Our research group studies how a small drone and a ground robot can help each other. The drone flies up a stairwell and wraps the end of a thin cord round a post. The robot must then follow. We need the ground half: a tethered tracked robot that drives on level floors and hauls itself up stairs along that cord, steered by an operator.

If power fails on a stair, the robot must stay where it hangs. One stop control must end all motion. It works indoors in the dry. Instruments change from week to week, so they must bolt on and move without new holes. It carries our single-board computer (85 × 56 mm, M2.5 holes at 58 × 49 mm, 5 V, 10 W), which logs track travel. Robot and spares travel in a case, which limits its size.

We build it for ourselves and partner laboratories. It should be a middle-priced machine that students can repair with hand tools. Our workshop machines metal and plastic, prints, and assembles. Ordinary local suppliers offer sheet work, castings, mouldings, springs, gears, coatings, circuit boards and catalogue parts.

| Need | Target or limit |
|---|---|
| Volume | 20 a year |
| Length × width × height | at most 350 × 370 × 200 mm |
| Mass, ready to run | at most 7 kg |
| Stairs | 180 mm rise, 280 mm going |
| Steady pull on the cord | at least 90 N, however much is wound in |
| Hauling speed | at least 0.05 m/s |
| Pull on the post in a jam | at most 600 N |
| Cord | at least 12 m; at most 30 g for the drone to lift |
| Speed on the level | at least 0.25 m/s |
| Payload on the level | 20 kg |
| Supply | 12 V, 70 W in steady running |
| Running time at that power | at least 20 minutes |

---

**What the stairs ask**

The noses of these stairs are √(180² + 280²) = 333 mm apart, on a slope of 33°. A robot of 7 kg weighs 69 N, and at an edge the cord may carry all of it. The 90 N pull leaves 30 % in hand. On the level, robot and payload press down with 27 × 9.81 = 265 N.

**Choosing the layout**

| Choice | Alternative at the limits | Why it loses |
|---|---|---|
| Winch on a short tracked base | Tracks alone, 350 mm long with 110 mm ends | The straight run is 240 mm, so it never bridges two noses 333 mm apart |
| Winch motor beside the drum, with a belt | The same motor in line with the drum | 1.25 N m / 15 mm = 83 N on a full drum, under 90 N |
| Track wheel on its own two bearings | Wheel on the gearmotor's shaft | The track's load would hang 35 mm outside the motor's face |
| 1 mm polyethylene cord, 12 g | 1 mm steel rope | 15 m at 60 % fill weighs about 55 g |
| Slotted rails on the deck | Fixed threaded holes | Each new instrument would need new holes |

The hull is a folded tub, 250 × 210 mm, with its floor 20 mm above the ground. Track wheels stand 198 mm apart. Two 20 mm rails and a cross rail on the lid carry the winch. Their outer slots stay free for payload.

**Tracks that turn and survive a stair's nose**

Each track has 76 pitches of 9.42 mm and runs on a 34-tooth drive wheel of 51 mm pitch radius. A bought 12 V, 17 W gearmotor gives 1.5 N m rated and 2.2 N m peak. Both tracks together pull 2 × 1.5 / 0.051 = 59 N. Rolling with payload asks about 27 N, if resistance is a tenth of the weight. At 340° a second the speed is 0.30 m/s.

The motor sits on a turned carrier. The wheel runs on a 6802 bearing on the carrier's nose and on a 626 bearing behind the outer plate, so the track hardly loads the gearbox. The 626 housing floats in 4 mm holes for M3 screws, finds its centre on the wheel's pin, and is tightened after the outer plate.

A middle roller stands 1 mm lower than the end wheels. It takes most of the load, so the robot can turn on the spot. Between wheels and roller, four acetal skids sit at least 0.3 mm above the track's teeth. Without them a stair's nose would push the 42 mm band up onto the side plates, which stand 40 mm apart.

The idler slides 6 mm rearward and 2 mm forward. A screw pushes each end of its axle.

**Winch: enough pull, but not too much**

The bought winch motor gives 1.25 N m rated. It has a slip clutch set to 3 N m and, after it, a spindle lock that should hold the robot without power.

- **Rated:** the 15:24 belt drive gives 2.0 N m at the drum. Fifteen metres wound evenly put the cord at 15 mm radius: 133 N. Heaped to the 40 mm flange, the pull is still 2.0 / 0.0195 = 103 N. It falls to 90 N if the cord heaps up to 22 mm radius.
- **Jam:** 3 × 1.6 = 4.8 N m on the bare core, at 8 mm radius, is 600 N. The cord holds 1900 N. The board cuts the motor earlier, at 3 N m on the drum: 1.9 N m at the motor, or 375 N on the cord.
- **Speed:** 66 rpm on the bare core is 0.055 m/s.

At clutch slip the belt carries 3 / 0.0119 = 251 N. Seven meshed teeth of a 12 mm wide AT5 belt should bear about 295 N, to be confirmed by test. At 10 mm width that falls to 246 N, too little.

The drum's shaft is 8 mm alloy steel. With the cord at the drum's far end, bending at the pin hole reaches about 9.1 N m / 18.3 mm³ = 500 MPa at its worst angle. That rules out mild steel.

Friction alone would let the drum brackets slide along their rails in a jam, which could tear the belt and drop the robot. So a stop, screwed and pinned to the rail, stands ahead of each, and its set screw bears on the bracket. With the cord at the drum's far end, one bracket takes 600 × 78.5 / 108 = 436 N. Across the rail's 6 mm deep slot, the stop's 4 mm spring pin then sees 436 × 6 / 5.5 = 476 MPa, which hardened spring steel bears.

A printed cover encloses belt, pulleys and drum as far as the guide, to keep fingers out from above, behind and the sides. Four screws hold it to the rails. The front still needs the guard plates named below.

**Leading the cord over an edge**

If the robot jams nose-up at an edge, the cord may bend 55° down over the lower guide roller. It then presses with 2 × 600 × sin 27.5° = 554 N. A 4 mm pin across the 34 mm opening sees 554 × 34 / 4 / 6.3 = 750 MPa, so the pins are hardened. Two upright pins, with 10 mm between them, keep the cord near the drum's middle.

**Making twenty a year**

Only the track justifies a mould. The other mechanical pieces that we design come from sheet, bar or profile, or are printed.

| Pieces | Material | Process and what it asks |
|---|---|---|
| Hull tub, lid, side plates, backing strips, straps, guide covers | aluminium 5052-H32 | Laser; tub and straps bent, with open corners in the tub; guide covers' edges rounded on the mill |
| Wheels, carriers, housings, standoffs, sleeves, spacers, collars | aluminium 6061-T6 | Turned; wheels also milled |
| Brackets, motor saddle, tension blocks, rail stops | aluminium 6061-T6 | Milled, with rounded pocket corners |
| Idler and roller axles | stainless steel 303 | Turned |
| Pulley and drum shafts; coupling | 42CrMo4; C45 | Turned and cross drilled; pulley shaft ground |
| Rails | aluminium 6063-T6 | Sawn from profile; side rails drilled for the stops' pins |
| Drum, rollers; skids | acetal | Turned; milled |
| Tracks | natural rubber on cord ply | Compression moulded open, then laced |
| Guide body | PETG | Printed on its back, so the pull bends it along the layers |
| Winch cover | PETG | Printed roof down, with all gaps open at the rim |
| Controller board | FR4 | Etched and populated |

Motors, bearings, belt, pulleys, cord, battery, switches and fasteners are bought.

**Power and wiring**

Ten NiMH cells give 12 V × 3 Ah = 36 Wh. The stop button has two poles: one cuts the tracks, the other the winch. Encoders on the track motors measure travel for the computer's log. The winch leads enter through a grommet in the lid, and a spare loop below it lets the lid rise far enough to unplug them.

**Assembly and repair**

Clinch nuts, studs and standoffs go into the hull first. Inner plates, motors, wheels, rollers and skids follow, then the laced tracks and outer plates. Battery and boards are fitted from above. The winch is built on the lid, and its two drum brackets slide along the rails to tension the belt. The stops' set screws are then run up to them, and the cover goes on last. A track comes off by pulling its hinge pin.

**Check against the brief**

The model that follows doesn't have the slip hub, the front guard plates, the shaft caps, the axle guards and the scale marks that I ask for below. They hold up its release, as a shorter cord or a cord layer would if the test called for it.

| Target | Verdict |
|---|---|
| Size | Met: 308 × 333 × 172 mm, over the idler axles' ends; 314 mm long at full take-up; the limit is 350 × 370 × 200 mm |
| Mass | Open: 6.3 kg on estimate, which leaves 0.7 kg for the slip hub, guards and caps; to be weighed with them, and lightened if over 7 kg |
| Stairs | Not shown: the 198 mm straight run can't bridge two noses either, so the cord must lift the robot over each. Its balance there has to be worked out, then tested |
| Steady pull | To be tested: 133 N with the cord wound evenly, before belt losses; under 90 N if it heaps beyond 22 mm radius. If the test shows less than 90 N, the cord must be shortened, at most to 12 m, and the pull tested again |
| Hauling speed | Met at the motor's rated speed: 0.055 m/s on the bare core, against 0.05 m/s; to be tested on a low battery |
| Jam limit | Missed: 600 N by calculation when the motor pulls, with no margin for clutch scatter; the clutch does not limit a fall onto the locked cord. A slip hub set to 4 N m must join drum pulley and shaft, to cap both at 4 / 0.008 = 500 N. The board's trip lies below that, at 3 N m, or the motor could wear the hub in a jam. The hub's room, scatter and hold have to be worked out and proved |
| Cord | Met: 15 m against 12 m, 12 g against 30 g |
| Level speed | Met: 0.30 m/s against 0.25 m/s |
| Payload | Not shown: 20 kg on level ground only; sag of the lid to be worked out and tested |
| Supply | Open: 1 W under the limit, on estimated losses; to be measured, and the tracks' current cut further if it exceeds 70 W. On ratings it is 17 + 17 + 25 + 10 = 69 W, before the board, relay coils and converter losses, which would take it past 70 W. So while the winch hauls, the board holds each track motor to 1 A: 12 + 12 + 25 + 10 = 59 W, and about 4 W for the board, 4 W for the coils and 2 W of losses make 69 W. That cuts the tracks' pull from 59 N to about 42 N |
| Running time | Met when new: 36 / 70 = 31 minutes, against 20 |
| Holds without power | By the spindle lock, through coupling, belt and slip hub; to be tested |
| Stop control | One button on the robot cuts both drives; the tracks have no brake, so their run-on is to be tested |
| Operator's steering | Aerial and separate track drives are in the model; the control software isn't, and must be written and tried |
| Computer, travel log, movable mounts | Met in hardware: posts at 58 × 49 mm, 5 V × 4 A = 20 W against 10 W, track encoders and free rail slots; the logging software is not part of this design |
| Indoor, dry use | Met; the winch is not sealed |
| Hand-tool repair | Met for bolted pieces and tracks; bearings need a press, so their wheels, rollers, housings and brackets must be stocked with bearings fitted |
| 20 a year, middle price | Processes suit the volume; not costed, which must be done before release |

These weak spots stay open:

- Fingers can still reach the drum from the front, about 50 mm in: under the guide, where at least 19 mm stands open above the lid, and through the 15 mm above the upper guide roller. Screwed-on plates must close both gaps.
- The winch's cover must come off to tension the belt, and the shafts' plain ends turn outside it. Fixed caps must cover them.
- The lock stops the drone from pulling cord off the drum. The winch must pay it out, which takes about three minutes for 15 m; ask whether the drone can wait that long.
- Nothing lays the cord evenly, so it can heap in the drum's middle, and the winch has no encoder. If 12 m still pulls under 90 N, a cord layer must be added.
- There is no suspension; jolts to the instruments are to be measured.
- Both ends of each idler axle must be tensioned alike; the outer plates and the hull's side walls need scale marks for it.
- The axles' ends stand 15 mm outside the plates and can catch, so they need sloped guards.
- The printed guide carries the full jam load and needs a pull test.

design.py (build123d, millimetres) builds the pieces and their assembly, and ends with product, the parts list, where each made piece names the folder of its shop programs. Its other words: bodies: what moves as one, the first standing still; joins: how the copies of a body hold; joints: a tree, each at 0 in the pose drawn; couples: gears, screws, belts and cables; rolls: how it runs on the floor; cables: drawn only; order: each copy with the way it comes from, and how far; show: about six seconds of the product at work; along: threaded on before the wire is fixed; carries: the load of its use; yearly: how many are made in a year; spec: the ratings, loads, sizes and flows of such a product; drives: what moves each axis; tools: tool points with their payload. Part 1 of 3:

FILE: design.py
"""Tethered tracked stair-climbing robot: a two-track base with a belt-driven winch on its deck."""

import math

from build123d import *


# Stock and fits
SHEET = 1.9
PLATE = 3.04
BEND_R = 3
EDGE, BUSH_EDGE = 0.4, 0.3
LEAD_IN = 0.5
SLIP = 0.01  # off a shaft that slides into a bearing or a reamed bore
PRESS, ACETAL_PRESS, PIN_PRESS = 0.01, 0.08, 0.03  # off the seat of a bearing in metal, of one in acetal, and of a dowel
CLEAR = {2.5: 2.9, 3: 3.4, 4: 4.5, 6: 6.6}
PITCH = {2.5: 0.45, 3: 0.5, 4: 0.7, 6: 1}
CLINCH_HOLE = {3: 4.2, 4: 5.4}
SEATS = {"608": (8, 22, 7), "626": (6, 19, 6), "6802": (15, 24, 5), "F685": (5, 11, 5)}  # bore, outside, width
SEAT_D = {name: outside - PRESS for name, (_, outside, _) in SEATS.items()}
ROLLER_SEAT_D = SEATS["608"][1] - ACETAL_PRESS
SIDES = (-1, 1)  # right, left

# Track and wheels
MODULE = 3  # the track's pitch over pi
WHEEL_TEETH = 34
TRACK_TEETH = 76
TRACK_W = 42
TRACK_R = 55
RIB_H, RIB_TOP, RIB_FOOT = 2, 5.4, 7
TOOTH_H, TOOTH_TIP, TOOTH_FOOT, GAP_D = 2, 3.2, 5.2, 5.556
LUG_H, LUG_TIP, LUG_FOOT, LUG_W = 3.8, 3.6, 6, 6
LACING_AT, LACING_L, STAPLES_AT, STAPLES_L, LACING_WIRE, LACING_HOOKS, HOOK_H = 12, 24, 5, 10, 1.3, 8, 1.5
HOOK_D, CLINCH_T, CLINCH_L, HINGE_PIN_D, JOINT_GAP = 1, 0.5, 1.7, 1.5, 5
PLY_T, PLY_HOLE, SKIN, FLIGHT_W, STAPLE_LAND = 0.8, 4, 0.3, 1, 3
PITCH_R = MODULE * WHEEL_TEETH / 2
WHEELBASE = (TRACK_TEETH - WHEEL_TEETH) / 2 * math.pi * MODULE
DRIVE_X, IDLER_X, AXLE_Z = WHEELBASE / 2, -WHEELBASE / 2, TRACK_R
WHEEL_R = PITCH_R - PLY_T / 2 - SKIN
IDLER_R, CARCASS, JOINT_X = WHEEL_R - TOOTH_H, TRACK_R - RIB_H - WHEEL_R, IDLER_X + LACING_AT * math.pi * MODULE
WHEEL_W, RIM_R, WEB, HUB_R = 36, 44, 4, 15  # the track's teeth are as wide as the wheels, and so pass between the side plates
GROOVE_R, GROOVE_W = 46, 7
WINDOWS, WINDOW_D, WINDOW_R = 6, 20, 29.5
HUB_IN, HUB_OUT, BOSS_D, BOSS_OUT, RELIEF_D = -16, 12, 9.5, 12.7, 20  # drive hub, from the track's middle
WHEEL_SCREW_AT, KEY_HOLE_D, WHEEL_PIN_AT = -6.5, 4.5, 1
IDLER_HUB_W, IDLER_BORE = 30, 18
ROLLER_Z = 33
ROLLER_DROP = 1  # below the end wheels: the rollers carry the load, and it turns on the spot. The track is drawn straight under them
ROLLER_R = ROLLER_Z + ROLLER_DROP - (AXLE_Z - IDLER_R)
ROLLER_GROOVE = IDLER_R - GROOVE_R + ROLLER_DROP
SKID_W, SKID_SOLE, SKID_TOE, SKID_KNEE, SKID_TOP, SKID_FILLET = 39.6, 7, 12, 19, 56, 7  # heights above the floor
SKID_ENDS, SKID_WEB, SKID_RAMP, SKID_GROOVE = (-20, 27), (-6, 4.5), (5, 2), (8, 3)  # from its standoff toward the end wheel
SKID_SCREW_Z, SKID_TAPPED, SKID_NECK, SKID_STEP = 31, 13, 45, 2  # its neck clears the head of a plate screw

# Hull
HULL_X, HULL_L, HULL_W = 3, 250, 210
FLOOR_UNDER, DECK = 20, 97
LIP = 24
CORNER_GAP = 0.3
FLOOR, HULL_TOP = FLOOR_UNDER + SHEET, DECK - SHEET
HULL_REAR = HULL_X - HULL_L / 2
LID_L, LID_W, LID_CORNER = 238, 209, 2
LID_SCREWS = [(HULL_X + x, y) for x in (-110, 110) for y in (-98, 98)]
GROMMET_AT, GROMMET_HOLE, GROMMET_BORE, GROMMET_LIP = (55, 84), 10, 6, 2
AERIAL_AT, AERIAL_HOLE, AERIAL_H = (0, 95), 6.6, 69

# Side plates and what they carry
PLATE_R, PLATE_GAP = 46.5, 40
TRACK_Y = HULL_W / 2 + PLATE + PLATE_GAP / 2
PLATE_IN, PLATE_OUT = PLATE_GAP / 2, PLATE_GAP / 2 + PLATE
HULL_IN = PLATE_OUT + SHEET
PLATE_HOLES = [(x, z) for x in (-33, 28) for z in (49, 89)]
STANDOFF_Z = 58
STANDOFFS = [(HULL_X + x, STANDOFF_Z) for x in (-40, 40)]
SKID_HOLES = [(x, SKID_SCREW_Z) for x, _ in STANDOFFS]
TIE_HOLES = [*STANDOFFS, (HULL_X, ROLLER_Z)]
TAKE_UP, SLACKEN = 6, 2  # the idler's travel rearward and forward
SLOT_X, SLOT_TRAVEL = IDLER_X - (TAKE_UP - SLACKEN) / 2, TAKE_UP + SLACKEN
HOUSING_D, HOUSING_T, HOUSING_BORE, HOUSING_PCR, PIN_HOLE = 36, 7, 14, 14.5, 8
FLOAT_HOLE = 4  # the housing centres itself on the wheel's pin before its M3 screws are tightened
CARRIER_D, CARRIER_T, CARRIER_PCR, SPIGOT_D, SHOULDER_D = 50, 3, 21, 32, 17
MOTOR_FACE, MOTOR_PCR, PILOT_D, PILOT_H, CARRIER_BORE, CBORE_D, CBORE_H = -35, 12, 10, 2, 7, 6, 6
MOTOR_D, MOTOR_L, GEARBOX_L, MOTOR_CAN_D, ENCODER_L, SHAFT_D, SHAFT_L, FLAT = 30, 85, 33, 23, 10, 6, 35, 0.5
AXLE_D, AXLE_L, STUD_D, STUD_IN, STUD_OUT, STUD_THREAD, STANDOFF_D, TAPPED = 8, 39.6, 6, 40.5, 38.5, 15, 8, 11
AXLE_FLATS, AXLE_FLATS_L, FLATS_ROOM = 6.4, 2.8, 4  # they ride in the inner plate's slot, and keep the idler axle from turning
SPACER_D, SPACER_BORE = 11, 8.1
SPACER_L, SLEEVE_L = (PLATE_GAP - IDLER_HUB_W) / 2, IDLER_HUB_W - 2 * SEATS["608"][2]
COLLAR_D, COLLAR_L, COLLAR_BORE = 12, 7, 6.2
BLOCK_X, BLOCK_T, BLOCK_H, BLOCK_OUT, BLOCK_CORNER, BLOCK_SCREWS, BLOCK_TAPPED, PUSH_OUT = -86, 6, 22, 11, 1, 14, 6.5, 4
TENSION_SCREW_L = 16
BLOCK_SEATS = [(PLATE_OUT, 1), (-HULL_IN, -1)]  # a block pushes each end of the axle

# Winch frame: 20 series rail with a 6 mm slot
RAIL, RAIL_L, RAIL_X, RAIL_Y = 20, 200, 2, 55
SLOT_W, SLOT_LIP, SLOT_ROOM, SLOT_DEPTH, RAIL_WEB, RAIL_BORE, RAIL_CORNER = 6, 2, 12, 6, 1.5, 4.2, 1
RAIL_Z, RAIL_TOP = DECK + RAIL / 2, DECK + RAIL
RAIL_INSIDE, RAIL_OUTSIDE = RAIL_Y - RAIL / 2, RAIL_Y + RAIL / 2
CROSS_X = RAIL_X - RAIL_L / 2 + RAIL / 2
RAIL_SCREWS = [RAIL_X + x for x in (-80, 0, 80)]
STRIP_L, STRIP_W = 180, 20
BRACKET_W, BRACKET_H, BRACKET_L, BRACKET_FOOT, GUSSET, POCKET_R = 20, 31, 30, 3, 2.5, 3.5
UPRIGHT, BRACKET_CREST, RECESS, RECESS_RIM, RECESS_R, AXIS_H = 6, 4, 1, 2.5, 2, 20
CORNER_TAB = 3
GUIDE_X, EAR_H, EAR_L, EAR_UPRIGHT, EAR_GUSSET, EAR_RECESS, EAR_BOW, EAR_SCREW_H = 91, 32, 24, 5, 2, 2, 32, 21
CORNER_L, CORNER_SCREW = 28, 18
WINCH_Z = RAIL_TOP + AXIS_H

# Winch drive: AT5 belt of 64 teeth. Seven teeth in mesh bear 295 N; rated torque asks 105 N, the overload trip 158 N and the slipping clutch 250 N.
BELT_PITCH, BELT_TEETH, BELT_W, BELT_Y, BELT_BACK, BELT_TOOTH, BELT_SINK = 5, 64, 12, -20, 1.5, 1.2, 0.61
BELT_TOOTH_W, PULLEY_GAP_W = (3.6, 2.5), (4, 2.7)  # at foot and tip
SMALL_TEETH, LARGE_TEETH, BELT_SPAN, PULLEY_W = 15, 24, 111, 14
SMALL_R, LARGE_R = (n * BELT_PITCH / 2 / math.pi for n in (SMALL_TEETH, LARGE_TEETH))
SMALL_HUB_D, SMALL_HUB_L, LARGE_HUB_D, LARGE_HUB_L, PULLEY_FLANGE_D, PULLEY_FLANGE_T = 16, 8, 24, 10, 42, 1
WINCH_X, DRUM_X = CROSS_X, CROSS_X + BELT_SPAN
REAR_BRACKET_Y = -30
NOSE_Y, NOSE_D, NOSE_TIP_D, GEARHEAD_Y, GEARHEAD_D, CAN_Y, CAN_D, CAN_END = 21, 28, 22, 36, 34, 73, 28, 108
WINCH_TAGS = [(6, 8), (-6, -8)]
SPINDLE_Y, COUPLING_Y, COUPLING_D, COUPLING_L, COUPLING_PINS, SMALL_PIN_D = 12, 4, 12, 16, (4, 12), 2
JOURNAL_D, PULLEY_SHAFT_FROM, PULLEY_SHAFT_TO, FLAT_L = SEATS["F685"][0], -78, 11.5, 7
PULLEY_SHAFT_STEP = REAR_BRACKET_Y + 1  # from here through pulley and coupling, where it is cross drilled, the shaft is as thick as the spindle
CLAMP_Y, CLAMP_W, CLAMP_SCREW, CLAMP_EAR, CLAMP_LEG, CLAMP_BEND, CLAMP_GAP = 51, 20, 27, 35, 2, 2, 0.5
EAR_TOP = WINCH_Z - CLAMP_LEG - CLAMP_BEND
SADDLE_H = EAR_TOP - SHEET - CLAMP_GAP - RAIL_TOP
SADDLE_HALF, SADDLE_TOE, SADDLE_SCREWS, SADDLE_CBORE = 31, 43, (21, 37), 7.5  # both screws are tightened with the motor coupled and in line

# Drum, along y
DRUM_FROM, DRUM_TO, CORE_D, FLANGE_D, NEAR_FLANGE_D, FLANGE_T, RING_D, RING_L = -12, 26, 15, 54, 40, 2, 25, 6
DRUM_SHAFT_D, DRUM_SHAFT_FROM, DRUM_SHAFT_TO, DRUM_COLLAR_D, STEP_D, CROSS_PIN_D = 8, -74, 51, 14, 6.5, 3
SEAM_Y, SEAM_W, SEAM_DEPTH = -48, 0.7, 0.4
LINE_D = 1
TAIL_HOLE_D, TAIL_HOLE_R = 2, 9  # for the cord's tail, through ring and flange
PULLEY_FROM = BELT_Y - PULLEY_W / 2 - PULLEY_FLANGE_T - LARGE_HUB_L
PULLEY_SCREW_Y, PINION_PIN_Y = PULLEY_FROM + LARGE_HUB_L / 2, BELT_Y + PULLEY_W / 2 + SMALL_HUB_L / 2
CROSS_PIN_Y = DRUM_TO - FLANGE_T - RING_L / 2
NEAR_SEAT_Y = -RAIL_OUTSIDE + UPRIGHT + RECESS
KEY_WAY_D = 4  # through the collar: a key reaches the near bracket's screw to tension the belt

# Stops ahead of the drum's brackets, and the winch's cover
STOP_GAP, STOP_T, STOP_L, STOP_H, STOP_SCREW, STOP_PUSH, STOP_PIN = 2, 8, 17, 10, 12, (-6, 5.5), (4, 24)  # the set screw meets the bracket's upright
STOP_X = DRUM_X + BRACKET_W / 2 + STOP_GAP
HOOD_REAR, HOOD_FRONT, HOOD_W, HOOD_TOP, HOOD_T, HOOD_POST, HOOD_GAP_FROM = -105, 79, 112, 168, 2, 12, 19
HOOD_SCREWS = [(x, s * RAIL_Y) for s in SIDES for x in (-20, 66)]
HOOD_GAPS = [(-1, WINCH_X - 11, WINCH_X + 11, 142), (1, WINCH_X - 20, WINCH_X + 21, 158), (1, WINCH_X + 20, WINCH_X + 45, 139),
             *[(s, DRUM_X + start, DRUM_X + end, top) for s in SIDES for start, end, top in ((-11, 11, 146), (10, 30, 129))]]  # side, from, to and top: for brackets, motor and stops

# Line guide
GUIDE_W, GUIDE_T, GUIDE_TOP, GUIDE_UNDER, APRON_W = 120, 12.5, 172, 126, 80
GUIDE_BACK = GUIDE_X - (GUIDE_T + PLATE) / 2
GUIDE_FRONT = GUIDE_BACK + GUIDE_T
OPENING_W, OPENING_UNDER, OPENING_TOP = 34, 131, 167
COVER_W, COVER_H, COVER_SCREWS, COVER_SCREW_Z, COVER_ROUND = (GUIDE_W - OPENING_W) / 2, 42, (32, 45), 160, 1.5
COVER_Y = GUIDE_W / 2 - COVER_W / 2
COVER_HOLES = [(y - COVER_Y, COVER_SCREW_Z - GUIDE_TOP + COVER_H / 2) for y in COVER_SCREWS]
LINE_Y, LINE_Z, FAIRLEAD_D, FAIRLEAD_L, FAIRLEAD_GAP, PIN_D, PIN_L, PIN_PLAY = 9, 142, 9, 33.4, 1.4, 4, 45, 0.1
FAIRLEAD_X = GUIDE_FRONT - PIN_D / 2 - PIN_PLAY
FAIRLEAD_Z = [LINE_Z + way * (FAIRLEAD_D + FAIRLEAD_GAP) / 2 for way in (-1, 1)]
INSERT_D, INSERT_L = 5, 8
SIDE_PINS, SIDE_PIN_L, SIDE_PIN_DEPTH, CHEEK_TOP, CHEEK_T, CHEEK_SHORT = (-2, 12), 28, 3.4, 150, 5.4, 1  # upright, behind the rollers

# Electrics
BATTERY_X, BATTERY = 35, (46, 115, 44)  # ten sub-C cells
STRAP_Y, STRAP_W, STRAP_STUD, STRAP_EAR, PAD_T, PAD_FREE = 35, 20, 37, 43, 3.4, 5
STRAP_LEG, STRAP_TOP = BATTERY[0] / 2 + CORNER_GAP + SHEET, BATTERY[2] + PAD_T + SHEET
BOARD_AT, BOARD, BOARD_HOLES, POST_H = (-54, -52), (90, 70, 1.6), (82, 62), 8
BOARD_Z, BOARD_CORNER, BOARD_HOLE = FLOOR_UNDER + POST_H, 2, 3.2
PLUGS = {"supply": (26, 28), "winch": (38, 15), "left motor": (38, 0), "right motor": (38, -14), "right encoder": (22, -29), "left encoder": (4, -29),
         "relays": (10, 29), "sensor": (-6, 29), "computer": (-25, 29), "winch switch": (-39, 14)}
POWER_PITCH = 3.96  # JST VH
POWER_PLUG, PLUG_KEY, PLUG_GRIP, POLE_PITCH, POLE_D, SOCKET_WALL, SOCKET_DEPTH = (6, 13, 12), 2, 0.04, 6, 3, 1.5, 6
BATTERY_SOCKET, RELAY_SOCKET = (-BATTERY[0] / 2 - POWER_PLUG[0] / 2 - SOCKET_WALL, 14, BATTERY[2] - 13), (12, -6, 20)  # floors of the sockets
COMPUTER_AT, COMPUTER, COMPUTER_HOLES = (-54, 62), (85, 56, 1.6), (58, 49)
COMPUTER_POSTS = {"power": (36, -14), "serial": (-8, -21), "aerial": (36, 14)}
# Boxed units: middle, case, span of their two studs, terminals
FUSES = (-54, 6), (60, 36, 12), 74, {"in": (24, 12), "computer": (10, 12), "tracks": (-6, 12), "winch": (-22, 12), **{n: (24 - 12 * n, -12) for n in range(5)}}
MAIN_FUSE = (0, 0), (22, 18, 12), 34, {"in": (-5, 6), "out": (-9, -1)}  # turned across the hull
CONVERTER = (38, -80), (45, 27, 14), 58, {"plus": (-16, 8), "minus": (-16, 0), "out": (-16, -8)}
RELAYS = (36, 79), (56, 34, 20), 70, {"plus": (-22, 10), "minus": (-22, 0), "coils": (-22, -10)}
SENSOR = (-12, 0), (50, 38, 14), 64, {"plug": (16, 6)}
TERMINAL_H = 4
PANEL_Z, ROCKER_Y, JACK_Y, TOGGLE_Y, STOP_Y = 62, -30, -62, 8, 48
ROCKER_HOLE, JACK_HOLE, TOGGLE_HOLE, STOP_HOLE = (19.2, 12.9), 8.2, 6.2, 16.2
CLIP_X, CLIP_Y, CLIP_T, CLIP_EYE = WINCH_X + 39, 45.5, 1.5, 8

FOOT = (Align.CENTER, Align.CENTER, Align.MIN)
HEAD = (Align.CENTER, Align.CENTER, Align.MAX)


# Shared geometry

def ring_of(radius, count, start=0, about=(0, 0)):
    angles = [math.radians(start + 360 * k / count) for k in range(count)]
    return [(about[0] + radius * math.cos(a), about[1] + radius * math.sin(a)) for a in angles]


def corners_of(size, about=(0, 0)):
    return [(about[0] + i * size[0] / 2, about[1] + j * size[1] / 2) for i in (-1, 1) for j in (-1, 1)]


def broken(points):
    """A turned outline of (radius, z) corners; a third number chamfers that corner."""
    out = []
    for k, (r, z, *chamfer_size) in enumerate(points):
        if not chamfer_size:
            out.append((r, z))
            continue
        for other in (points[k - 1], points[(k + 1) % len(points)]):
            share = chamfer_size[0] / math.dist((r, z), other[:2])
            out.append((r + (other[0] - r) * share, z + (other[1] - z) * share))
    return out


def half_section(points):
    with BuildSketch(Plane.XZ, mode=Mode.PRIVATE) as section:
        Polygon(*broken(points), align=None)
    return section.sketch


def belt_lean(rear, front, span):
    return math.asin((front - rear) / span)


def belt_places(rear, front, span, count):
    """Evenly spaced places on the pitch line round two wheels, the rear one at the origin; y points outward."""
    lean = belt_lean(rear, front, span)
    run, top = span * math.cos(lean), math.pi / 2 + lean
    wrap = 2 * top * front
    step, places = (2 * run + wrap + 2 * (math.pi - top) * rear) / count, []
    for s in (k * step for k in range(count)):
        if s <= run:
            x, radius, normal, along = 0, rear, top, s
        elif s <= run + wrap:
            x, radius, normal, along = span, front, top - (s - run) / front, 0
        elif s <= 2 * run + wrap:
            x, radius, normal, along = span, front, -top, s - run - wrap
        else:
            x, radius, normal, along = 0, rear, -top - (s - 2 * run - wrap) / rear, 0
        places.append(Pos(x, 0) * Rot(0, 0, math.degrees(normal) - 90) * Pos(along, radius))
    return places


def tooth(foot, tip, base, height):
    """A trapezoid that stands on y = base and reaches a little into what carries it."""
    root = base - math.copysign(0.3, height)
    points = [(-foot / 2, root), (foot / 2, root), (foot / 2, base), (tip / 2, base + height), (-tip / 2, base + height), (-foot / 2, base)]
    return points if height > 0 else points[::-1]


def track_places(per_pitch=1):
    return [Pos(IDLER_X, 0) * place for place in belt_places(PITCH_R, PITCH_R, WHEELBASE, per_pitch * TRACK_TEETH)]


def hook_points(length):
    """Where a lacing's hooks enter the track: along it from the joint, and across it."""
    step = (TRACK_W - 2) / LACING_HOOKS
    return [(way * (length - LACING_WIRE) / 2, step * (k + 0.5 + way / 4 - LACING_HOOKS / 2)) for way in (-1, 1) for k in range(LACING_HOOKS)]


def pierced():
    """Mouths of the holes for both lacings, on the track's upper run."""
    return [(IDLER_X + at * math.pi * MODULE + x, TRACK_R - RIB_H, z) for at, length in ((LACING_AT, LACING_L), (STAPLES_AT, STAPLES_L)) for x, z in hook_points(length)]


def side_holes():
    """Round holes (x, z, diameter) that the hull's side wall shares with the inner plate."""
    return [(DRIVE_X, AXLE_Z, SPIGOT_D + 0.3), *((x, z, CLEAR[4]) for x, z in TIE_HOLES + SKID_HOLES), *((x, z, CLEAR[3]) for x, z in BLOCK_HOLES)]


def studs_of(unit, turn=0):
    return ring_of(unit[2] / 2, 2, 180 + turn, unit[0])


WHEEL_GAPS = ring_of(WHEEL_R, WHEEL_TEETH, 180 / WHEEL_TEETH)
CARRIER_SCREWS = ring_of(CARRIER_PCR, 4, 45, (DRIVE_X, AXLE_Z))
HOUSING_SCREWS = ring_of(HOUSING_PCR, 4, 0, (DRIVE_X, AXLE_Z))
BLOCK_HOLES = [(BLOCK_X, AXLE_Z + way * BLOCK_SCREWS / 2) for way in (-1, 1)]
STRAP_STUDS = [(BATTERY_X + x, y) for y in (-STRAP_Y, STRAP_Y) for x in (-STRAP_STUD, STRAP_STUD)]
FLOOR_STUDS = [*STRAP_STUDS, *studs_of(FUSES), *studs_of(CONVERTER), *studs_of(RELAYS), *studs_of(MAIN_FUSE, 90)]
SENSOR_STUDS = studs_of(SENSOR, 90)
BOARD_POSTS, COMPUTER_PILLARS = corners_of(BOARD_HOLES, BOARD_AT), corners_of(COMPUTER_HOLES, COMPUTER_AT)
BATTERY_STOPS = [(BATTERY_X, s * (BATTERY[1] / 2 + CORNER_GAP + CLINCH_HOLE[3] / 2)) for s in SIDES]
PANEL_HOLES = [(JACK_Y, JACK_HOLE), (TOGGLE_Y, TOGGLE_HOLE), (STOP_Y, STOP_HOLE)]


# Hull

def make_hull_tub():
    outer, height = BEND_R + SHEET, HULL_TOP - FLOOR_UNDER
    middle, flat = FLOOR_UNDER + height / 2, HULL_L - 2 * outer
    with BuildPart() as tub:
        with BuildSketch(Plane.XZ):
            with Locations((HULL_X, middle)):
                RectangleRounded(HULL_L, height, outer)
                RectangleRounded(HULL_L - 2 * SHEET, height - 2 * SHEET, BEND_R, mode=Mode.SUBTRACT)
            with Locations((HULL_X, HULL_TOP)):
                Rectangle(HULL_L - 2 * LIP, 4 * SHEET, mode=Mode.SUBTRACT)
        extrude(amount=HULL_W / 2, both=True)
        with Locations(*[(HULL_X, s * HULL_W / 2, FLOOR_UNDER) for s in SIDES]):
            Box(HULL_L, 2 * outer, 2 * outer, mode=Mode.SUBTRACT)
        with BuildSketch(Plane.YZ.offset(HULL_X)):
            with Locations((0, FLOOR_UNDER + height)):
                RectangleRounded(HULL_W, 2 * height, outer)
                RectangleRounded(HULL_W - 2 * SHEET, 2 * height - 2 * SHEET, BEND_R, mode=Mode.SUBTRACT)
            with Locations((0, HULL_TOP - SHEET - CORNER_GAP)):
                Rectangle(2 * HULL_W, 2 * height, align=(Align.CENTER, Align.MIN), mode=Mode.SUBTRACT)
        extrude(amount=flat / 2, both=True)
        with Locations(*[(HULL_X, s * (HULL_W - SHEET) / 2, HULL_TOP) for s in SIDES]):
            Box(HULL_L - 2 * LIP - 2 * CORNER_GAP, SHEET, 2 * SHEET, align=HEAD)
        with BuildSketch(Plane.XZ):
            for x, z, d in side_holes():
                with Locations((x, z)):
                    Circle(d / 2)
            with Locations(*PLATE_HOLES, *CARRIER_SCREWS):
                Circle(CLINCH_HOLE[3] / 2)
            with Locations((SLOT_X, AXLE_Z)):
                SlotCenterToCenter(SLOT_TRAVEL, CLEAR[6])
        extrude(amount=HULL_W, both=True, mode=Mode.SUBTRACT)
        with BuildSketch(Plane.XY.offset(FLOOR_UNDER)):
            with Locations(*FLOOR_STUDS):
                Circle(3 / 2)
            with Locations(*BOARD_POSTS, *COMPUTER_PILLARS, *BATTERY_STOPS):
                Circle(CLINCH_HOLE[3] / 2)
        extrude(amount=SHEET, mode=Mode.SUBTRACT)
        with BuildSketch(Plane.XY.offset(HULL_TOP)):
            with Locations(*LID_SCREWS):
                Circle(CLINCH_HOLE[4] / 2)
        extrude(amount=-SHEET, mode=Mode.SUBTRACT)
        with BuildSketch(Plane.YZ.offset(HULL_REAR)):
            for y, d in PANEL_HOLES:
                with Locations((y, PANEL_Z)):
                    Circle(d / 2)
            with Locations((ROCKER_Y, PANEL_Z)):
                Rectangle(*ROCKER_HOLE)
        extrude(amount=SHEET, mode=Mode.SUBTRACT)
    return tub.part


def make_deck_lid():
    with BuildPart() as lid:
        with BuildSketch():
            with Locations((HULL_X, 0)):
                RectangleRounded(LID_L, LID_W, LID_CORNER)
            with Locations(*LID_SCREWS, *[(x, s * RAIL_Y) for x in RAIL_SCREWS for s in SIDES]):
                Circle(CLEAR[4] / 2, mode=Mode.SUBTRACT)
            with Locations(*SENSOR_STUDS):
                Circle(3 / 2, mode=Mode.SUBTRACT)
            with Locations(GROMMET_AT):
                Circle(GROMMET_HOLE / 2, mode=Mode.SUBTRACT)
            with Locations(AERIAL_AT):
                Circle(AERIAL_HOLE / 2, mode=Mode.SUBTRACT)
        extrude(amount=SHEET)
    return lid.part


def make_backing_strip():
    with BuildPart() as strip:
        with BuildSketch():
            RectangleRounded(STRIP_L, STRIP_W, LID_CORNER)
            with Locations(*[(x - RAIL_X, 0) for x in RAIL_SCREWS]):
                Circle(CLEAR[4] / 2, mode=Mode.SUBTRACT)
        extrude(amount=SHEET)
    return strip.part


def make_battery_strap():
    with BuildPart() as strap:
        with BuildSketch(Plane.XZ) as section:
            half = [(STRAP_EAR, 0), (STRAP_EAR, SHEET), (STRAP_LEG, SHEET), (STRAP_LEG, STRAP_TOP)]
            inside = [(STRAP_LEG - SHEET, 0), (STRAP_LEG - SHEET, STRAP_TOP - SHEET)]
            Polygon(*half, *[(-x, z) for x, z in half[::-1] + inside], *inside[::-1], align=None)
            at = lambda *spots: [v for v in section.vertices() if any(math.dist((abs(v.X), v.Y), spot) < 0.01 for spot in spots)]
            fillet(at(half[2], inside[1]), BEND_R)
            fillet(at(half[3], inside[0]), BEND_R + SHEET)
        extrude(amount=STRAP_W / 2, both=True)
        with Locations((-STRAP_STUD, 0, 0), (STRAP_STUD, 0, 0)):
            Hole(CLEAR[3] / 2)
    return strap.part


# Running gear

def side_plate(holes, slot):
    """Inner and outer plates share their outline and their four fixing holes; the idler's slot is longer in the inner one."""
    with BuildPart() as plate:
        with BuildSketch():
            with Locations((0, AXLE_Z)):
                SlotCenterToCenter(WHEELBASE, 2 * PLATE_R)
            with Locations((SLOT_X, AXLE_Z)):
                SlotCenterToCenter(slot, CLEAR[6], mode=Mode.SUBTRACT)
            with Locations(*PLATE_HOLES):
                Circle(CLEAR[3] / 2, mode=Mode.SUBTRACT)
            for x, z, d in holes:
                with Locations((x, z)):
                    Circle(d / 2, mode=Mode.SUBTRACT)
        extrude(amount=PLATE)
    return plate.part


def make_inner_plate():
    return side_plate([*side_holes(), *((x, z, CLEAR[3]) for x, z in CARRIER_SCREWS)], SLOT_TRAVEL + FLATS_ROOM)


def make_outer_plate():
    return side_plate([(DRIVE_X, AXLE_Z, PIN_HOLE), *((x, z, CLEAR[4]) for x, z in TIE_HOLES), *((x, z, FLOAT_HOLE) for x, z in HOUSING_SCREWS),
                       *((x, z, CLEAR[3]) for x, z in BLOCK_HOLES)], SLOT_TRAVEL)


def track_places_but(*more):
    """All pitches but the three under the hinged lacing, and any more."""
    return [place for k, place in enumerate(track_places()) if abs(k - LACING_AT) > 1 and k not in more]


def lacing_place(at):
    return track_places()[at] * Pos(0, TRACK_R - RIB_H - PITCH_R)


def track_band(inside, outside):
    """A band round both wheels, open at the joint."""
    with BuildSketch(mode=Mode.PRIVATE) as band:
        SlotCenterToCenter(WHEELBASE, 2 * outside)
        SlotCenterToCenter(WHEELBASE, 2 * inside, mode=Mode.SUBTRACT)
        with Locations((JOINT_X, PITCH_R)):
            Rectangle(JOINT_GAP, 4 * CARCASS, mode=Mode.SUBTRACT)
    return band.sketch


def plain_ply():
    """The cord fabric that carries the track's tension, on the pitch line; the teeth key through its holes."""
    with BuildPart() as ply:
        extrude(track_band(WHEEL_R + SKIN, WHEEL_R + SKIN + PLY_T), amount=TRACK_W / 2, both=True)
        with Locations(*[place * Rot(90, 0, 0) for place in track_places_but()]):
            Cylinder(PLY_HOLE / 2, 2 * PLY_T, mode=Mode.SUBTRACT)
    return ply.part


def solid_track():
    """Ribs outside, teeth and guide lugs inside. Between the teeth are the grooves of the flights that carry the ply in the mould; under the lacings the ply is bare."""
    lands = track_places(2)[1::2]
    with BuildPart() as track:
        with BuildSketch():
            add(track_band(WHEEL_R, WHEEL_R + SKIN))
            for places, width in ((lands, FLIGHT_W), (lands[STAPLES_AT - 1:STAPLES_AT + 1], STAPLE_LAND), (track_places()[LACING_AT:LACING_AT + 1], 3 * math.pi * MODULE)):
                with Locations(*places):
                    Rectangle(width, CARCASS, mode=Mode.SUBTRACT)
            add(track_band(WHEEL_R + SKIN, WHEEL_R + CARCASS))
            with Locations(*track_places_but(STAPLES_AT)):
                Polygon(*tooth(RIB_FOOT, RIB_TOP, TRACK_R - RIB_H - PITCH_R, RIB_H), align=None)
        extrude(amount=TRACK_W / 2, both=True)
        for foot, tip, height, width in ((TOOTH_FOOT, TOOTH_TIP, TOOTH_H, WHEEL_W), (LUG_FOOT, LUG_TIP, LUG_H, LUG_W)):
            with BuildSketch():
                with Locations(*track_places_but()):
                    Polygon(*tooth(foot, tip, WHEEL_R - PITCH_R, -height), align=None)
            extrude(amount=width / 2, both=True)
    return track.part


def make_track():
    with BuildPart() as track:
        add(solid_track())
        add(plain_ply(), mode=Mode.SUBTRACT)
        with Locations(*[Pos(mouth) * Rot(-90, 0, 0) for mouth in pierced()]):
            Hole(HOOK_D / 2, CARCASS)
    return track.part


def make_track_ply():
    """The hooks pierce it, and their inner legs are pressed flush into it."""
    with BuildPart() as ply:
        add(plain_ply())
        add([lacing_place(LACING_AT) * make_track_lacing(), lacing_place(STAPLES_AT) * make_short_lacing()], mode=Mode.SUBTRACT)
    return ply.part


def wire_hooks(length, reach, clinch):
    """Each hook lies on the outer face from reach beyond the middle, passes through rubber and ply, and is clinched back along the inner face."""
    with BuildPart(mode=Mode.PRIVATE) as hooks:
        for x, z in hook_points(length):
            way = math.copysign(1, x)
            with Locations(((x + way * (LACING_WIRE / 2 - reach)) / 2, HOOK_H / 2, z)):
                Box(abs(x) + LACING_WIRE / 2 + reach, HOOK_H, LACING_WIRE)
            with Locations(Pos(x, 0, z) * Rot(90, 0, 0)):
                Cylinder(HOOK_D / 2, CARCASS, align=FOOT)
            with Locations((x + way * (LACING_WIRE - clinch) / 2, CLINCH_T / 2 - CARCASS, z)):
                Box(clinch, CLINCH_T, LACING_WIRE)
    return hooks.part


def make_track_lacing():
    """Wire hooks grip each end of the track from both faces; their loops interleave round a hinge pin in the joint."""
    reach = HINGE_PIN_D / 2 + HOOK_D - 0.1
    with BuildPart() as lacing:
        with Locations((0, (CLINCH_T - CARCASS) / 2, 0)):
            Cylinder(HINGE_PIN_D / 2, TRACK_W - 2)
        add(wire_hooks(LACING_L, reach, LACING_L / 2 + reach))
        with Locations(*[(math.copysign(reach - HOOK_D / 2, -x), -CARCASS / 2, z) for x, z in hook_points(LACING_L)]):
            Box(HOOK_D, CARCASS, LACING_WIRE)
    return lacing.part


def make_short_lacing():
    """A row of staples on a binding wire, clinched through the lap between the ply's two lengths; the ply is drawn as one"""
    with BuildPart() as lacing:
        with Locations((0, LACING_WIRE / 2 + 0.1, 0)):
            Cylinder(LACING_WIRE / 2 - 0.1, TRACK_W - 2)
        add(wire_hooks(STAPLES_L, LACING_WIRE / 2, CLINCH_L))
    return lacing.part


def grooved_rim(radius, width, depth):
    return [(radius, -width / 2, EDGE), (radius, -GROOVE_W / 2), (radius - depth, -GROOVE_W / 2),
            (radius - depth, GROOVE_W / 2), (radius, GROOVE_W / 2), (radius, width / 2, EDGE)]


def twin_seats(d):
    """The bore of an idler or roller: a 608 seat at each end."""
    seat, half = d / 2, IDLER_HUB_W / 2
    return [(seat, half, LEAD_IN), (seat, SLEEVE_L / 2), (IDLER_BORE / 2, SLEEVE_L / 2), (IDLER_BORE / 2, -SLEEVE_L / 2), (seat, -SLEEVE_L / 2), (seat, -half, LEAD_IN)]


def track_wheel(radius, hub):
    rim = [(HUB_R, -WEB / 2), (RIM_R, -WEB / 2), (RIM_R, -WHEEL_W / 2), *grooved_rim(radius, WHEEL_W, radius - GROOVE_R),
           (RIM_R, WHEEL_W / 2), (RIM_R, WEB / 2), (HUB_R, WEB / 2)]
    with BuildPart(mode=Mode.PRIVATE) as wheel:
        revolve(half_section(rim + hub), Axis.Z)
        with PolarLocations(WINDOW_R, WINDOWS):
            Hole(WINDOW_D / 2)
    return wheel.part


def make_drive_wheel():
    seat, width, pin = SEAT_D["6802"], SEATS["6802"][2], (SHAFT_D - PIN_PRESS) / 2
    hub = [(HUB_R, HUB_OUT), (BOSS_D / 2, HUB_OUT), (BOSS_D / 2, BOSS_OUT), (pin, BOSS_OUT, EDGE), (pin, WHEEL_PIN_AT), (SHAFT_D / 2, WHEEL_PIN_AT), (SHAFT_D / 2, HUB_IN + width + 1, EDGE),
           (RELIEF_D / 2, HUB_IN + width + 1), (RELIEF_D / 2, HUB_IN + width), (seat / 2, HUB_IN + width), (seat / 2, HUB_IN, LEAD_IN), (HUB_R, HUB_IN)]
    with BuildPart() as wheel:
        add(track_wheel(WHEEL_R, hub))
        with Locations(*WHEEL_GAPS):
            Hole(GAP_D / 2)
        with Locations(Pos(0, 0, WHEEL_SCREW_AT) * Rot(-90, 0, 0)):
            Cylinder(4 / 2, RIM_R, align=FOOT, mode=Mode.SUBTRACT)
            with Locations((0, 0, WINDOW_R)):
                Cylinder(KEY_HOLE_D / 2, WHEEL_R, align=FOOT, mode=Mode.SUBTRACT)
    return wheel.part


def make_idler_wheel():
    """A plain rim, which runs on the tips of the track's teeth."""
    return track_wheel(IDLER_R, [(HUB_R, IDLER_HUB_W / 2), *twin_seats(SEAT_D["608"]), (HUB_R, -IDLER_HUB_W / 2)])


def turned(outline):
    with BuildPart() as piece:
        revolve(half_section(outline), Axis.Z)
    return piece.part


def make_road_roller():
    return turned(grooved_rim(ROLLER_R, IDLER_HUB_W, ROLLER_GROOVE) + twin_seats(ROLLER_SEAT_D))


def skid_profile():
    (heel, toe), (back, front), (run, rise) = SKID_ENDS, SKID_WEB, SKID_RAMP
    with BuildSketch(mode=Mode.PRIVATE) as profile:
        Polygon((heel, SKID_SOLE + rise), (heel + run, SKID_SOLE), (toe - run, SKID_SOLE), (toe, SKID_SOLE + rise), (toe, SKID_TOE),
                (front, SKID_KNEE), (front, SKID_TOP), (back, SKID_TOP), (back, SKID_KNEE), (heel, SKID_TOE), align=None)
        fillet([v for v in profile.vertices() if abs(v.Y - SKID_KNEE) < 0.01], SKID_FILLET)
    return profile.sketch


def make_skid():
    """Bears the track's teeth where a stair's nose lifts them between wheel and roller, and passes that load up to a standoff"""
    with BuildPart() as skid:
        extrude(skid_profile(), amount=SKID_W / 2, both=True)
        with Locations((0, STANDOFF_Z)):
            Hole(STANDOFF_D / 2)
        with Locations((0, SKID_SOLE)):
            Box(4 * SKID_ENDS[1], 2 * SKID_GROOVE[1], SKID_GROOVE[0], mode=Mode.SUBTRACT)
        with Locations(*[(0, SKID_TOP, way * SKID_W / 2) for way in (-1, 1)]):
            Box(4 * SKID_ENDS[1], 2 * (SKID_TOP - SKID_NECK), 2 * SKID_STEP, mode=Mode.SUBTRACT)
        with Locations(Pos(0, SKID_SCREW_Z, SKID_W / 2), Pos(0, SKID_SCREW_Z, -SKID_W / 2) * Rot(180, 0, 0)):
            Hole(4 / 2, SKID_TAPPED)
            Hole((4 - PITCH[4]) / 2, SKID_TAPPED + 3 * PITCH[4])
    return skid.part


def carrier_outline():
    journal, face = (SEATS["6802"][0] - SLIP) / 2, -PLATE_IN + CARRIER_T
    return [((SPIGOT_D) / 2, MOTOR_FACE, LEAD_IN), (SPIGOT_D / 2, -PLATE_IN), (CARRIER_D / 2, -PLATE_IN, EDGE), (CARRIER_D / 2, face, EDGE),
            (SHOULDER_D / 2, face), (SHOULDER_D / 2, HUB_IN), (journal, HUB_IN), (journal, HUB_IN + SEATS["6802"][2], LEAD_IN),
            (CARRIER_BORE / 2, HUB_IN + SEATS["6802"][2]), (CARRIER_BORE / 2, MOTOR_FACE + PILOT_H + 1), (PILOT_D / 2, MOTOR_FACE + PILOT_H + 1), (PILOT_D / 2, MOTOR_FACE, EDGE)]


def make_motor_carrier():
    with BuildPart() as carrier:
        revolve(half_section(carrier_outline()), Axis.Z)
        with Locations((0, 0, -PLATE_IN + CARRIER_T)):
            with PolarLocations(CARRIER_PCR, 4, 45):
                Hole(CLEAR[3] / 2)
            with PolarLocations(MOTOR_PCR, 4):
                CounterBoreHole(CLEAR[3] / 2, CBORE_D / 2, CBORE_H)
    return carrier.part


def housing_outline():
    seat, width = SEAT_D["626"], SEATS["626"][2]
    return [(HOUSING_D / 2, 0, EDGE), (HOUSING_D / 2, HOUSING_T, EDGE), (seat / 2, HOUSING_T, LEAD_IN), (seat / 2, HOUSING_T - width),
            (HOUSING_BORE / 2, HOUSING_T - width), (HOUSING_BORE / 2, 0)]


def make_bearing_housing():
    with BuildPart() as housing:
        revolve(half_section(housing_outline()), Axis.Z)
        with PolarLocations(HOUSING_PCR, 4):
            Hole(3 / 2)
    return housing.part


def axle_end(shoulder, tip):
    return [((AXLE_D - SLIP) / 2, shoulder, EDGE), (STUD_D / 2, shoulder), (STUD_D / 2, tip, 0.7), (0, tip)]


AXLE_ENDS = axle_end(-AXLE_L / 2 - AXLE_FLATS_L, -STUD_IN), axle_end(AXLE_L / 2, STUD_OUT)


def make_idler_axle():
    with BuildPart() as axle:
        revolve(half_section(AXLE_ENDS[0][::-1] + AXLE_ENDS[1]), Axis.Z)
        with Locations(*[(0, way * (AXLE_FLATS + AXLE_D) / 2, -AXLE_L / 2) for way in (-1, 1)]):
            Box(AXLE_D, AXLE_D, AXLE_FLATS_L, align=HEAD, mode=Mode.SUBTRACT)
    return axle.part


def tapped_rod(d, length):
    with BuildPart() as rod:
        Cylinder(d / 2, length)
        chamfer(rod.edges().filter_by(GeomType.CIRCLE), EDGE)
        with Locations(Pos(0, 0, length / 2), Pos(0, 0, -length / 2) * Rot(180, 0, 0)):
            Hole(4 / 2, TAPPED)
            Hole((4 - PITCH[4]) / 2, TAPPED + 3 * PITCH[4])
    return rod.part


def make_roller_axle():
    return tapped_rod(AXLE_D - SLIP, AXLE_L)


def make_standoff():
    return tapped_rod(STANDOFF_D, PLATE_GAP)


def bush(outside, bore, length):
    with BuildPart() as piece:
        Cylinder(outside / 2, length, align=FOOT)
        chamfer(piece.edges().filter_by(GeomType.CIRCLE), BUSH_EDGE)
        Hole(bore / 2)
    return piece.part


def make_wheel_spacer():
    return bush(SPACER_D, SPACER_BORE, SPACER_L)


def make_bearing_sleeve():
    return bush(SPACER_D, SPACER_BORE, SLEEVE_L)


def make_tension_collar():
    return bush(COLLAR_D, COLLAR_BORE, COLLAR_L)


def make_tension_block():
    with BuildPart() as block:
        with BuildSketch():
            RectangleRounded(BLOCK_T, BLOCK_H, BLOCK_CORNER)
        extrude(amount=BLOCK_OUT)
        with Locations(*[Pos(0, way * BLOCK_SCREWS / 2) * Rot(180, 0, 0) for way in (-1, 1)]):
            Hole(3 / 2, BLOCK_TAPPED)
            Hole((3 - PITCH[3]) / 2, BLOCK_TAPPED + 3 * PITCH[3])
        with Locations(Pos(0, 0, PUSH_OUT) * Rot(0, 90, 0)):
            Hole(4 / 2)
    return block.part


# Winch frame

def rail_section():
    face, floor, slant = RAIL / 2, RAIL / 2 - SLOT_DEPTH, RAIL_WEB / math.sqrt(2)
    half = [(SLOT_W / 2, face + 1), (SLOT_W / 2, face - SLOT_LIP), (SLOT_ROOM / 2, face - SLOT_LIP), (SLOT_ROOM / 2, SLOT_ROOM / 2 + slant), (floor - slant, floor)]
    with BuildSketch(mode=Mode.PRIVATE) as section:
        RectangleRounded(RAIL, RAIL, RAIL_CORNER)
        with PolarLocations(0, 4):
            Polygon(*half[::-1], *[(-x, y) for x, y in half], align=None, mode=Mode.SUBTRACT)
        Circle(RAIL_BORE / 2, mode=Mode.SUBTRACT)
    return section.sketch


def rail(length):
    with BuildPart() as piece:
        extrude(rail_section(), amount=length / 2, both=True)
    return piece.part


def make_side_rail():
    """Drilled through its core for the stop's pin."""
    profile = rail(RAIL_L)
    with BuildPart() as side:
        add(profile)
        with Locations(*cross_holes(STOP_X + STOP_T / 2 - RAIL_X)):
            Hole(STOP_PIN[0] / 2)
    return side.part


def make_cross_rail():
    return rail(2 * RAIL_INSIDE)


def recess_sizes(height):
    """Two crossed rectangles, which leave a tab in each corner of a bracket's rim."""
    wide, high = BRACKET_W - 2 * RECESS_RIM, height - 2 * RECESS_RIM
    return (wide, high - 2 * CORNER_TAB), (wide - 2 * CORNER_TAB, high)


def gusseted(side, upright, height, recess, gusset):
    """A bracket on z = 0 with its upright's outer face at y = 0: two gussets, a rimmed face and a screw hole over the rail's slot."""
    with BuildPart(mode=Mode.PRIVATE) as bracket:
        extrude(side, amount=BRACKET_W / 2, both=True)
        with BuildSketch(Plane.XZ.offset(-upright)):
            with Locations((0, BRACKET_FOOT + height)):
                RectangleRounded(BRACKET_W - 2 * gusset, 2 * height, POCKET_R)
        extrude(amount=-BRACKET_L, mode=Mode.SUBTRACT)
        with BuildSketch(Plane.XZ):
            with Locations((0, height / 2)):
                for size in recess_sizes(height):
                    RectangleRounded(*size, RECESS_R)
        extrude(amount=-recess, mode=Mode.SUBTRACT)
        with Locations((0, RAIL / 2, BRACKET_FOOT)):
            Hole(CLEAR[4] / 2, BRACKET_FOOT)
    return bracket.part


def make_shaft_bracket():
    with BuildSketch(Plane.YZ) as side:
        Polygon((0, 0), (BRACKET_L, 0), (BRACKET_L, BRACKET_FOOT), (BRACKET_CREST, BRACKET_H), (0, BRACKET_H), align=None)
    with BuildPart() as bracket:
        add(gusseted(side.sketch, UPRIGHT, BRACKET_H, RECESS, GUSSET))
        with Locations(Pos(0, 0, AXIS_H) * Rot(90, 0, 0)):
            Hole(SEAT_D["F685"] / 2, UPRIGHT)
    return bracket.part


def make_guide_bracket():
    """The gussets flank the guide and keep it from turning on its screws."""
    with BuildSketch(Plane.YZ) as side:
        with BuildLine():
            Polyline((BRACKET_CREST, EAR_H), (0, EAR_H), (0, 0), (EAR_L, 0), (EAR_L, BRACKET_FOOT))
            RadiusArc((BRACKET_CREST, EAR_H), (EAR_L, BRACKET_FOOT), EAR_BOW)
        make_face()
    with BuildPart() as bracket:
        add(gusseted(side.sketch, EAR_UPRIGHT, EAR_H, EAR_RECESS, EAR_GUSSET))
        with Locations(Pos(0, 0, EAR_SCREW_H) * Rot(90, 0, 0)):
            Hole(CLEAR[4] / 2, EAR_UPRIGHT)
    return bracket.part


def make_rail_stop():
    """Screwed and pinned to the rail; its set screw keeps a drum bracket from sliding forward."""
    with BuildPart() as stop:
        with BuildSketch(Plane.XZ):
            Polygon((0, 0), (STOP_L, 0), (STOP_L, BRACKET_FOOT), (STOP_T, BRACKET_FOOT), (STOP_T, STOP_H), (0, STOP_H), align=None)
        extrude(amount=BRACKET_W / 2, both=True)
        with Locations((STOP_SCREW, 0, 0)):
            Hole(CLEAR[4] / 2)
        with Locations((STOP_T / 2, 0, 0)):
            Hole(STOP_PIN[0] / 2)
        with Locations(Pos(0, *STOP_PUSH) * Rot(0, 90, 0)):
            Hole(4 / 2)
    return stop.part


def make_winch_cover():
    """Open toward the guide; its screws stand at the foot of hollow posts."""
    high, hung = HOOD_TOP - RAIL_TOP, (Align.MIN, Align.CENTER, Align.MAX)
    with BuildPart() as cover:
        with Locations((HOOD_REAR, 0, HOOD_TOP)):
            Box(HOOD_FRONT - HOOD_REAR, HOOD_W, high, align=hung)
        with Locations((HOOD_REAR + HOOD_T, 0, HOOD_TOP - HOOD_T)):
            Box(HOOD_FRONT - HOOD_REAR, HOOD_W - 2 * HOOD_T, high, align=hung, mode=Mode.SUBTRACT)
        with Locations(*[(x, y, RAIL_TOP) for x, y in HOOD_SCREWS]):
            Cylinder(HOOD_POST / 2, high, align=FOOT)
        for s, start, end, top in HOOD_GAPS:
            with Locations((start, s * RAIL_INSIDE, top)):
                Box(end - start, 2 * (RAIL_INSIDE - HOOD_GAP_FROM), high, align=hung, mode=Mode.SUBTRACT)
        with Locations(*[(x, y, HOOD_TOP) for x, y in HOOD_SCREWS]):
            CounterBoreHole(CLEAR[4] / 2, SADDLE_CBORE / 2, high - BRACKET_FOOT)
    return cover.part


def make_motor_saddle():
    with BuildPart() as saddle:
        with BuildSketch(Plane.XZ):
            Polygon((-SADDLE_HALF, 0), (SADDLE_TOE, 0), (SADDLE_TOE, BRACKET_FOOT), (SADDLE_HALF, BRACKET_FOOT), (SADDLE_HALF, SADDLE_H), (-SADDLE_HALF, SADDLE_H), align=None)
            with Locations((0, AXIS_H)):
                Circle(GEARHEAD_D / 2, mode=Mode.SUBTRACT)
        extrude(amount=CLAMP_W / 2, both=True)
        with Locations((-CLAMP_SCREW, 0, 0), (CLAMP_SCREW, 0, 0)):
            Hole(4 / 2)
        with Locations((SADDLE_SCREWS[0], RAIL_Y - CLAMP_Y, SADDLE_H)):
            CounterBoreHole(CLEAR[4] / 2, SADDLE_CBORE / 2, SADDLE_H - BRACKET_FOOT)
        with Locations((SADDLE_SCREWS[1], RAIL_Y - CLAMP_Y, 0)):
            Hole(CLEAR[4] / 2)
    return saddle.part


def make_motor_strap():
    inside, ear = GEARHEAD_D / 2, -CLAMP_LEG - CLAMP_BEND
    with BuildPart() as strap:
        with BuildSketch(Plane.XZ):
            with BuildLine():
                for r, bend, z in ((inside, CLAMP_BEND + SHEET, ear - SHEET), (inside + SHEET, CLAMP_BEND, ear)):
                    ThreePointArc((-r, 0), (0, r), (r, 0))
                    for way in (-1, 1):
                        FilletPolyline((way * r, 0), (way * r, z), (way * CLAMP_EAR, z), radius=bend)
                for way in (-1, 1):
                    Line((way * CLAMP_EAR, ear), (way * CLAMP_EAR, ear - SHEET))
            make_face()
        extrude(amount=CLAMP_W / 2, both=True)
        fillet([e for e in strap.edges().filter_by(Axis.Z) if abs(e.center().X) > CLAMP_EAR - 1], CLAMP_EAR - CLAMP_SCREW)
        with Locations((-CLAMP_SCREW, 0, 0), (CLAMP_SCREW, 0, 0)):
            Hole(CLEAR[4] / 2)
    return strap.part


# Winch shafts and drum: z is the robot's y, and -y is up

def cross_holes(*places, turn=0):
    """Places of holes for spring pins, upright or turned about the shaft."""
    return [Pos(0, 0, z) * Rot(0, 0, turn) * Rot(90, 0, 0) for z in places]


PULLEY_SHAFT_PINS = (PINION_PIN_Y, COUPLING_Y + COUPLING_PINS[0])


def pulley_shaft_outline():
    journal, body = (JOURNAL_D - SLIP) / 2, (SHAFT_D - SLIP) / 2
    return [(0, PULLEY_SHAFT_FROM), (journal, PULLEY_SHAFT_FROM, EDGE), (journal, PULLEY_SHAFT_STEP), (body, PULLEY_SHAFT_STEP + LEAD_IN),
            (body, PULLEY_SHAFT_TO, EDGE), (0, PULLEY_SHAFT_TO)]


def make_pulley_shaft():
    with BuildPart() as shaft:
        revolve(half_section(pulley_shaft_outline()), Axis.Z)
        with Locations(*cross_holes(*PULLEY_SHAFT_PINS)):
            Hole(SMALL_PIN_D / 2)
    return shaft.part


def coupling_outline():
    return [(COUPLING_D / 2, 0, EDGE), (COUPLING_D / 2, COUPLING_L, EDGE), (SHAFT_D / 2, COUPLING_L, BUSH_EDGE), (SHAFT_D / 2, 0, BUSH_EDGE)]


def make_coupling():
    """Pinned through both shafts: each 2 mm pin shears at 7 N m or more."""
    with BuildPart() as coupling:
        revolve(half_section(coupling_outline()), Axis.Z)
        with Locations(*cross_holes(*COUPLING_PINS)):
            Hole(SMALL_PIN_D / 2)
    return coupling.part


def drum_shaft_outline():
    journal, body, step, collar = (JOURNAL_D - SLIP) / 2, (DRUM_SHAFT_D - SLIP) / 2, STEP_D / 2, DRUM_COLLAR_D / 2
    return [(0, DRUM_SHAFT_FROM), (journal, DRUM_SHAFT_FROM, EDGE), (journal, NEAR_SEAT_Y), (step, NEAR_SEAT_Y), (step, NEAR_SEAT_Y + LEAD_IN),
            (collar, NEAR_SEAT_Y + LEAD_IN, BUSH_EDGE), (collar, PULLEY_FROM, EDGE), (body, PULLEY_FROM), (body, RAIL_INSIDE - 1, EDGE), (step, RAIL_INSIDE - 1),
            (step, RAIL_INSIDE), (journal, RAIL_INSIDE), (journal, DRUM_SHAFT_TO, EDGE), (0, DRUM_SHAFT_TO)]


def make_drum_shaft():
    with BuildPart() as shaft:
        revolve(half_section(drum_shaft_outline()), Axis.Z)
        with BuildSketch(Plane.XY.offset(SEAM_Y)):
            Circle(DRUM_COLLAR_D)
            Circle(DRUM_COLLAR_D / 2 - SEAM_DEPTH, mode=Mode.SUBTRACT)
        extrude(amount=SEAM_W, mode=Mode.SUBTRACT)
        with Locations((0, FLAT - DRUM_SHAFT_D, PULLEY_SCREW_Y)):
            Box(DRUM_SHAFT_D, DRUM_SHAFT_D, FLAT_L, mode=Mode.SUBTRACT)
        with Locations(*cross_holes(CROSS_PIN_Y), *cross_holes(PULLEY_SCREW_Y, turn=90)):
            Hole(CROSS_PIN_D / 2)
        with Locations(*cross_holes(-RAIL_Y)):
            Hole(KEY_WAY_D / 2)
    return shaft.part

def drum_outline():
    near, far = DRUM_FROM + FLANGE_T, DRUM_TO - FLANGE_T
    return [(NEAR_FLANGE_D / 2, DRUM_FROM, EDGE), (NEAR_FLANGE_D / 2, near, EDGE), (CORE_D / 2, near), (CORE_D / 2, far - RING_L), (RING_D / 2, far - RING_L, EDGE),
            (RING_D / 2, far), (FLANGE_D / 2, far, EDGE), (FLANGE_D / 2, DRUM_TO, EDGE), (DRUM_SHAFT_D / 2, DRUM_TO, EDGE), (DRUM_SHAFT_D / 2, DRUM_FROM, EDGE)]


def make_drum():
    with BuildPart() as drum:
        revolve(half_section(drum_outline()), Axis.Z)
        with Locations(*cross_holes(CROSS_PIN_Y)):
            Hole(CROSS_PIN_D / 2)
        with Locations((-TAIL_HOLE_R, 0, DRUM_TO)):
            Hole(TAIL_HOLE_D / 2, FLANGE_T + RING_L)
    return drum.part


# Line guide: x is the robot's y, y its height and z points forward

def make_guide_body():
    """Two cheeks back the side pins, which keep the cord over the middle of the drum and off the opening's walls."""
    with BuildPart() as guide:
        with BuildSketch():
            with BuildLine():
                Polyline((APRON_W / 2, GUIDE_UNDER), (GUIDE_W / 2, GUIDE_UNDER), (GUIDE_W / 2, GUIDE_TOP), (-GUIDE_W / 2, GUIDE_TOP), (-GUIDE_W / 2, GUIDE_UNDER), (-APRON_W / 2, GUIDE_UNDER))
                ThreePointArc((-APRON_W / 2, GUIDE_UNDER), (0, RAIL_TOP - 1), (APRON_W / 2, GUIDE_UNDER))
            make_face()
            with Locations((0, (OPENING_UNDER + OPENING_TOP) / 2)):
                RectangleRounded(OPENING_W, OPENING_TOP - OPENING_UNDER, 1, mode=Mode.SUBTRACT)
        extrude(amount=GUIDE_T)
        with BuildSketch():
            for s, y in zip(SIDES, SIDE_PINS):
                with Locations((y + s * CHEEK_SHORT, OPENING_UNDER)):
                    Rectangle(OPENING_W / 2 - s * y, CHEEK_TOP - OPENING_UNDER, align=(Align.MIN if s > 0 else Align.MAX, Align.MIN))
        extrude(amount=CHEEK_T)
        with Locations(*[Pos(y, CHEEK_TOP, SIDE_PIN_DEPTH) * Rot(-90, 0, 0) for y in SIDE_PINS]):
            Cylinder(PIN_D / 2 + PIN_PLAY, SIDE_PIN_L, align=HEAD, mode=Mode.SUBTRACT)
        with Locations(*[(s * y, COVER_SCREW_Z) for y in COVER_SCREWS for s in SIDES]):
            Hole(CLEAR[3] / 2)
        with Locations(*[(0, z, GUIDE_T) for z in FAIRLEAD_Z]):
            Box(PIN_L + 1, PIN_D + 2 * PIN_PLAY, PIN_D + PIN_PLAY, align=HEAD, mode=Mode.SUBTRACT)
        with Locations(*[Pos(s * GUIDE_W / 2, RAIL_TOP + EAR_SCREW_H, GUIDE_X - GUIDE_BACK) * Rot(0, s * 90, 0) for s in SIDES]):
            Hole(INSERT_D / 2, INSERT_L + 1.5)
    return guide.part


def make_guide_cover():
    """Flush with the opening's wall, so that the cord finds no gap at the rollers' ends, and rounded where the cord can touch it."""
    with BuildPart() as cover:
        with BuildSketch():
            Rectangle(COVER_W, COVER_H)
            with Locations(*COVER_HOLES):
                Circle(3 / 2, mode=Mode.SUBTRACT)
        extrude(amount=PLATE)
        fillet(cover.edges().filter_by(Axis.Y).group_by(Axis.Z)[-1], COVER_ROUND)
    return cover.part


def make_guide_roller():
    return bush(FAIRLEAD_D, PIN_D + PIN_PLAY, FAIRLEAD_L)


def make_controller_board():
    with BuildPart() as board:
        with BuildSketch():
            RectangleRounded(*BOARD[:2], BOARD_CORNER)
            with Locations(*corners_of(BOARD_HOLES)):
                Circle(BOARD_HOLE / 2, mode=Mode.SUBTRACT)
        extrude(amount=BOARD[2])
    return board.part


# Bought units

def make_drive_motor():
    """Gearbox, coreless motor and encoder; the mounting face is z = 0."""
    with BuildPart() as motor:
        Cylinder(MOTOR_D / 2, GEARBOX_L, align=HEAD)
        Cylinder(MOTOR_CAN_D / 2, MOTOR_L, align=HEAD)
        Cylinder(PILOT_D / 2 - 0.02, PILOT_H, align=FOOT)
        with Locations((0, 0, -MOTOR_L)):
            Cylinder(MOTOR_CAN_D / 2 + 1, ENCODER_L, align=FOOT)
            Box(MOTOR_D - 2, 14, ENCODER_L - 2, align=FOOT)
        with Locations((0, 0, PILOT_H)):
            Hole(SHAFT_D / 2 + 0.03, 10 + PILOT_H)
        with PolarLocations(MOTOR_PCR, 4):
            Hole(3 / 2, 6)
    return motor.part
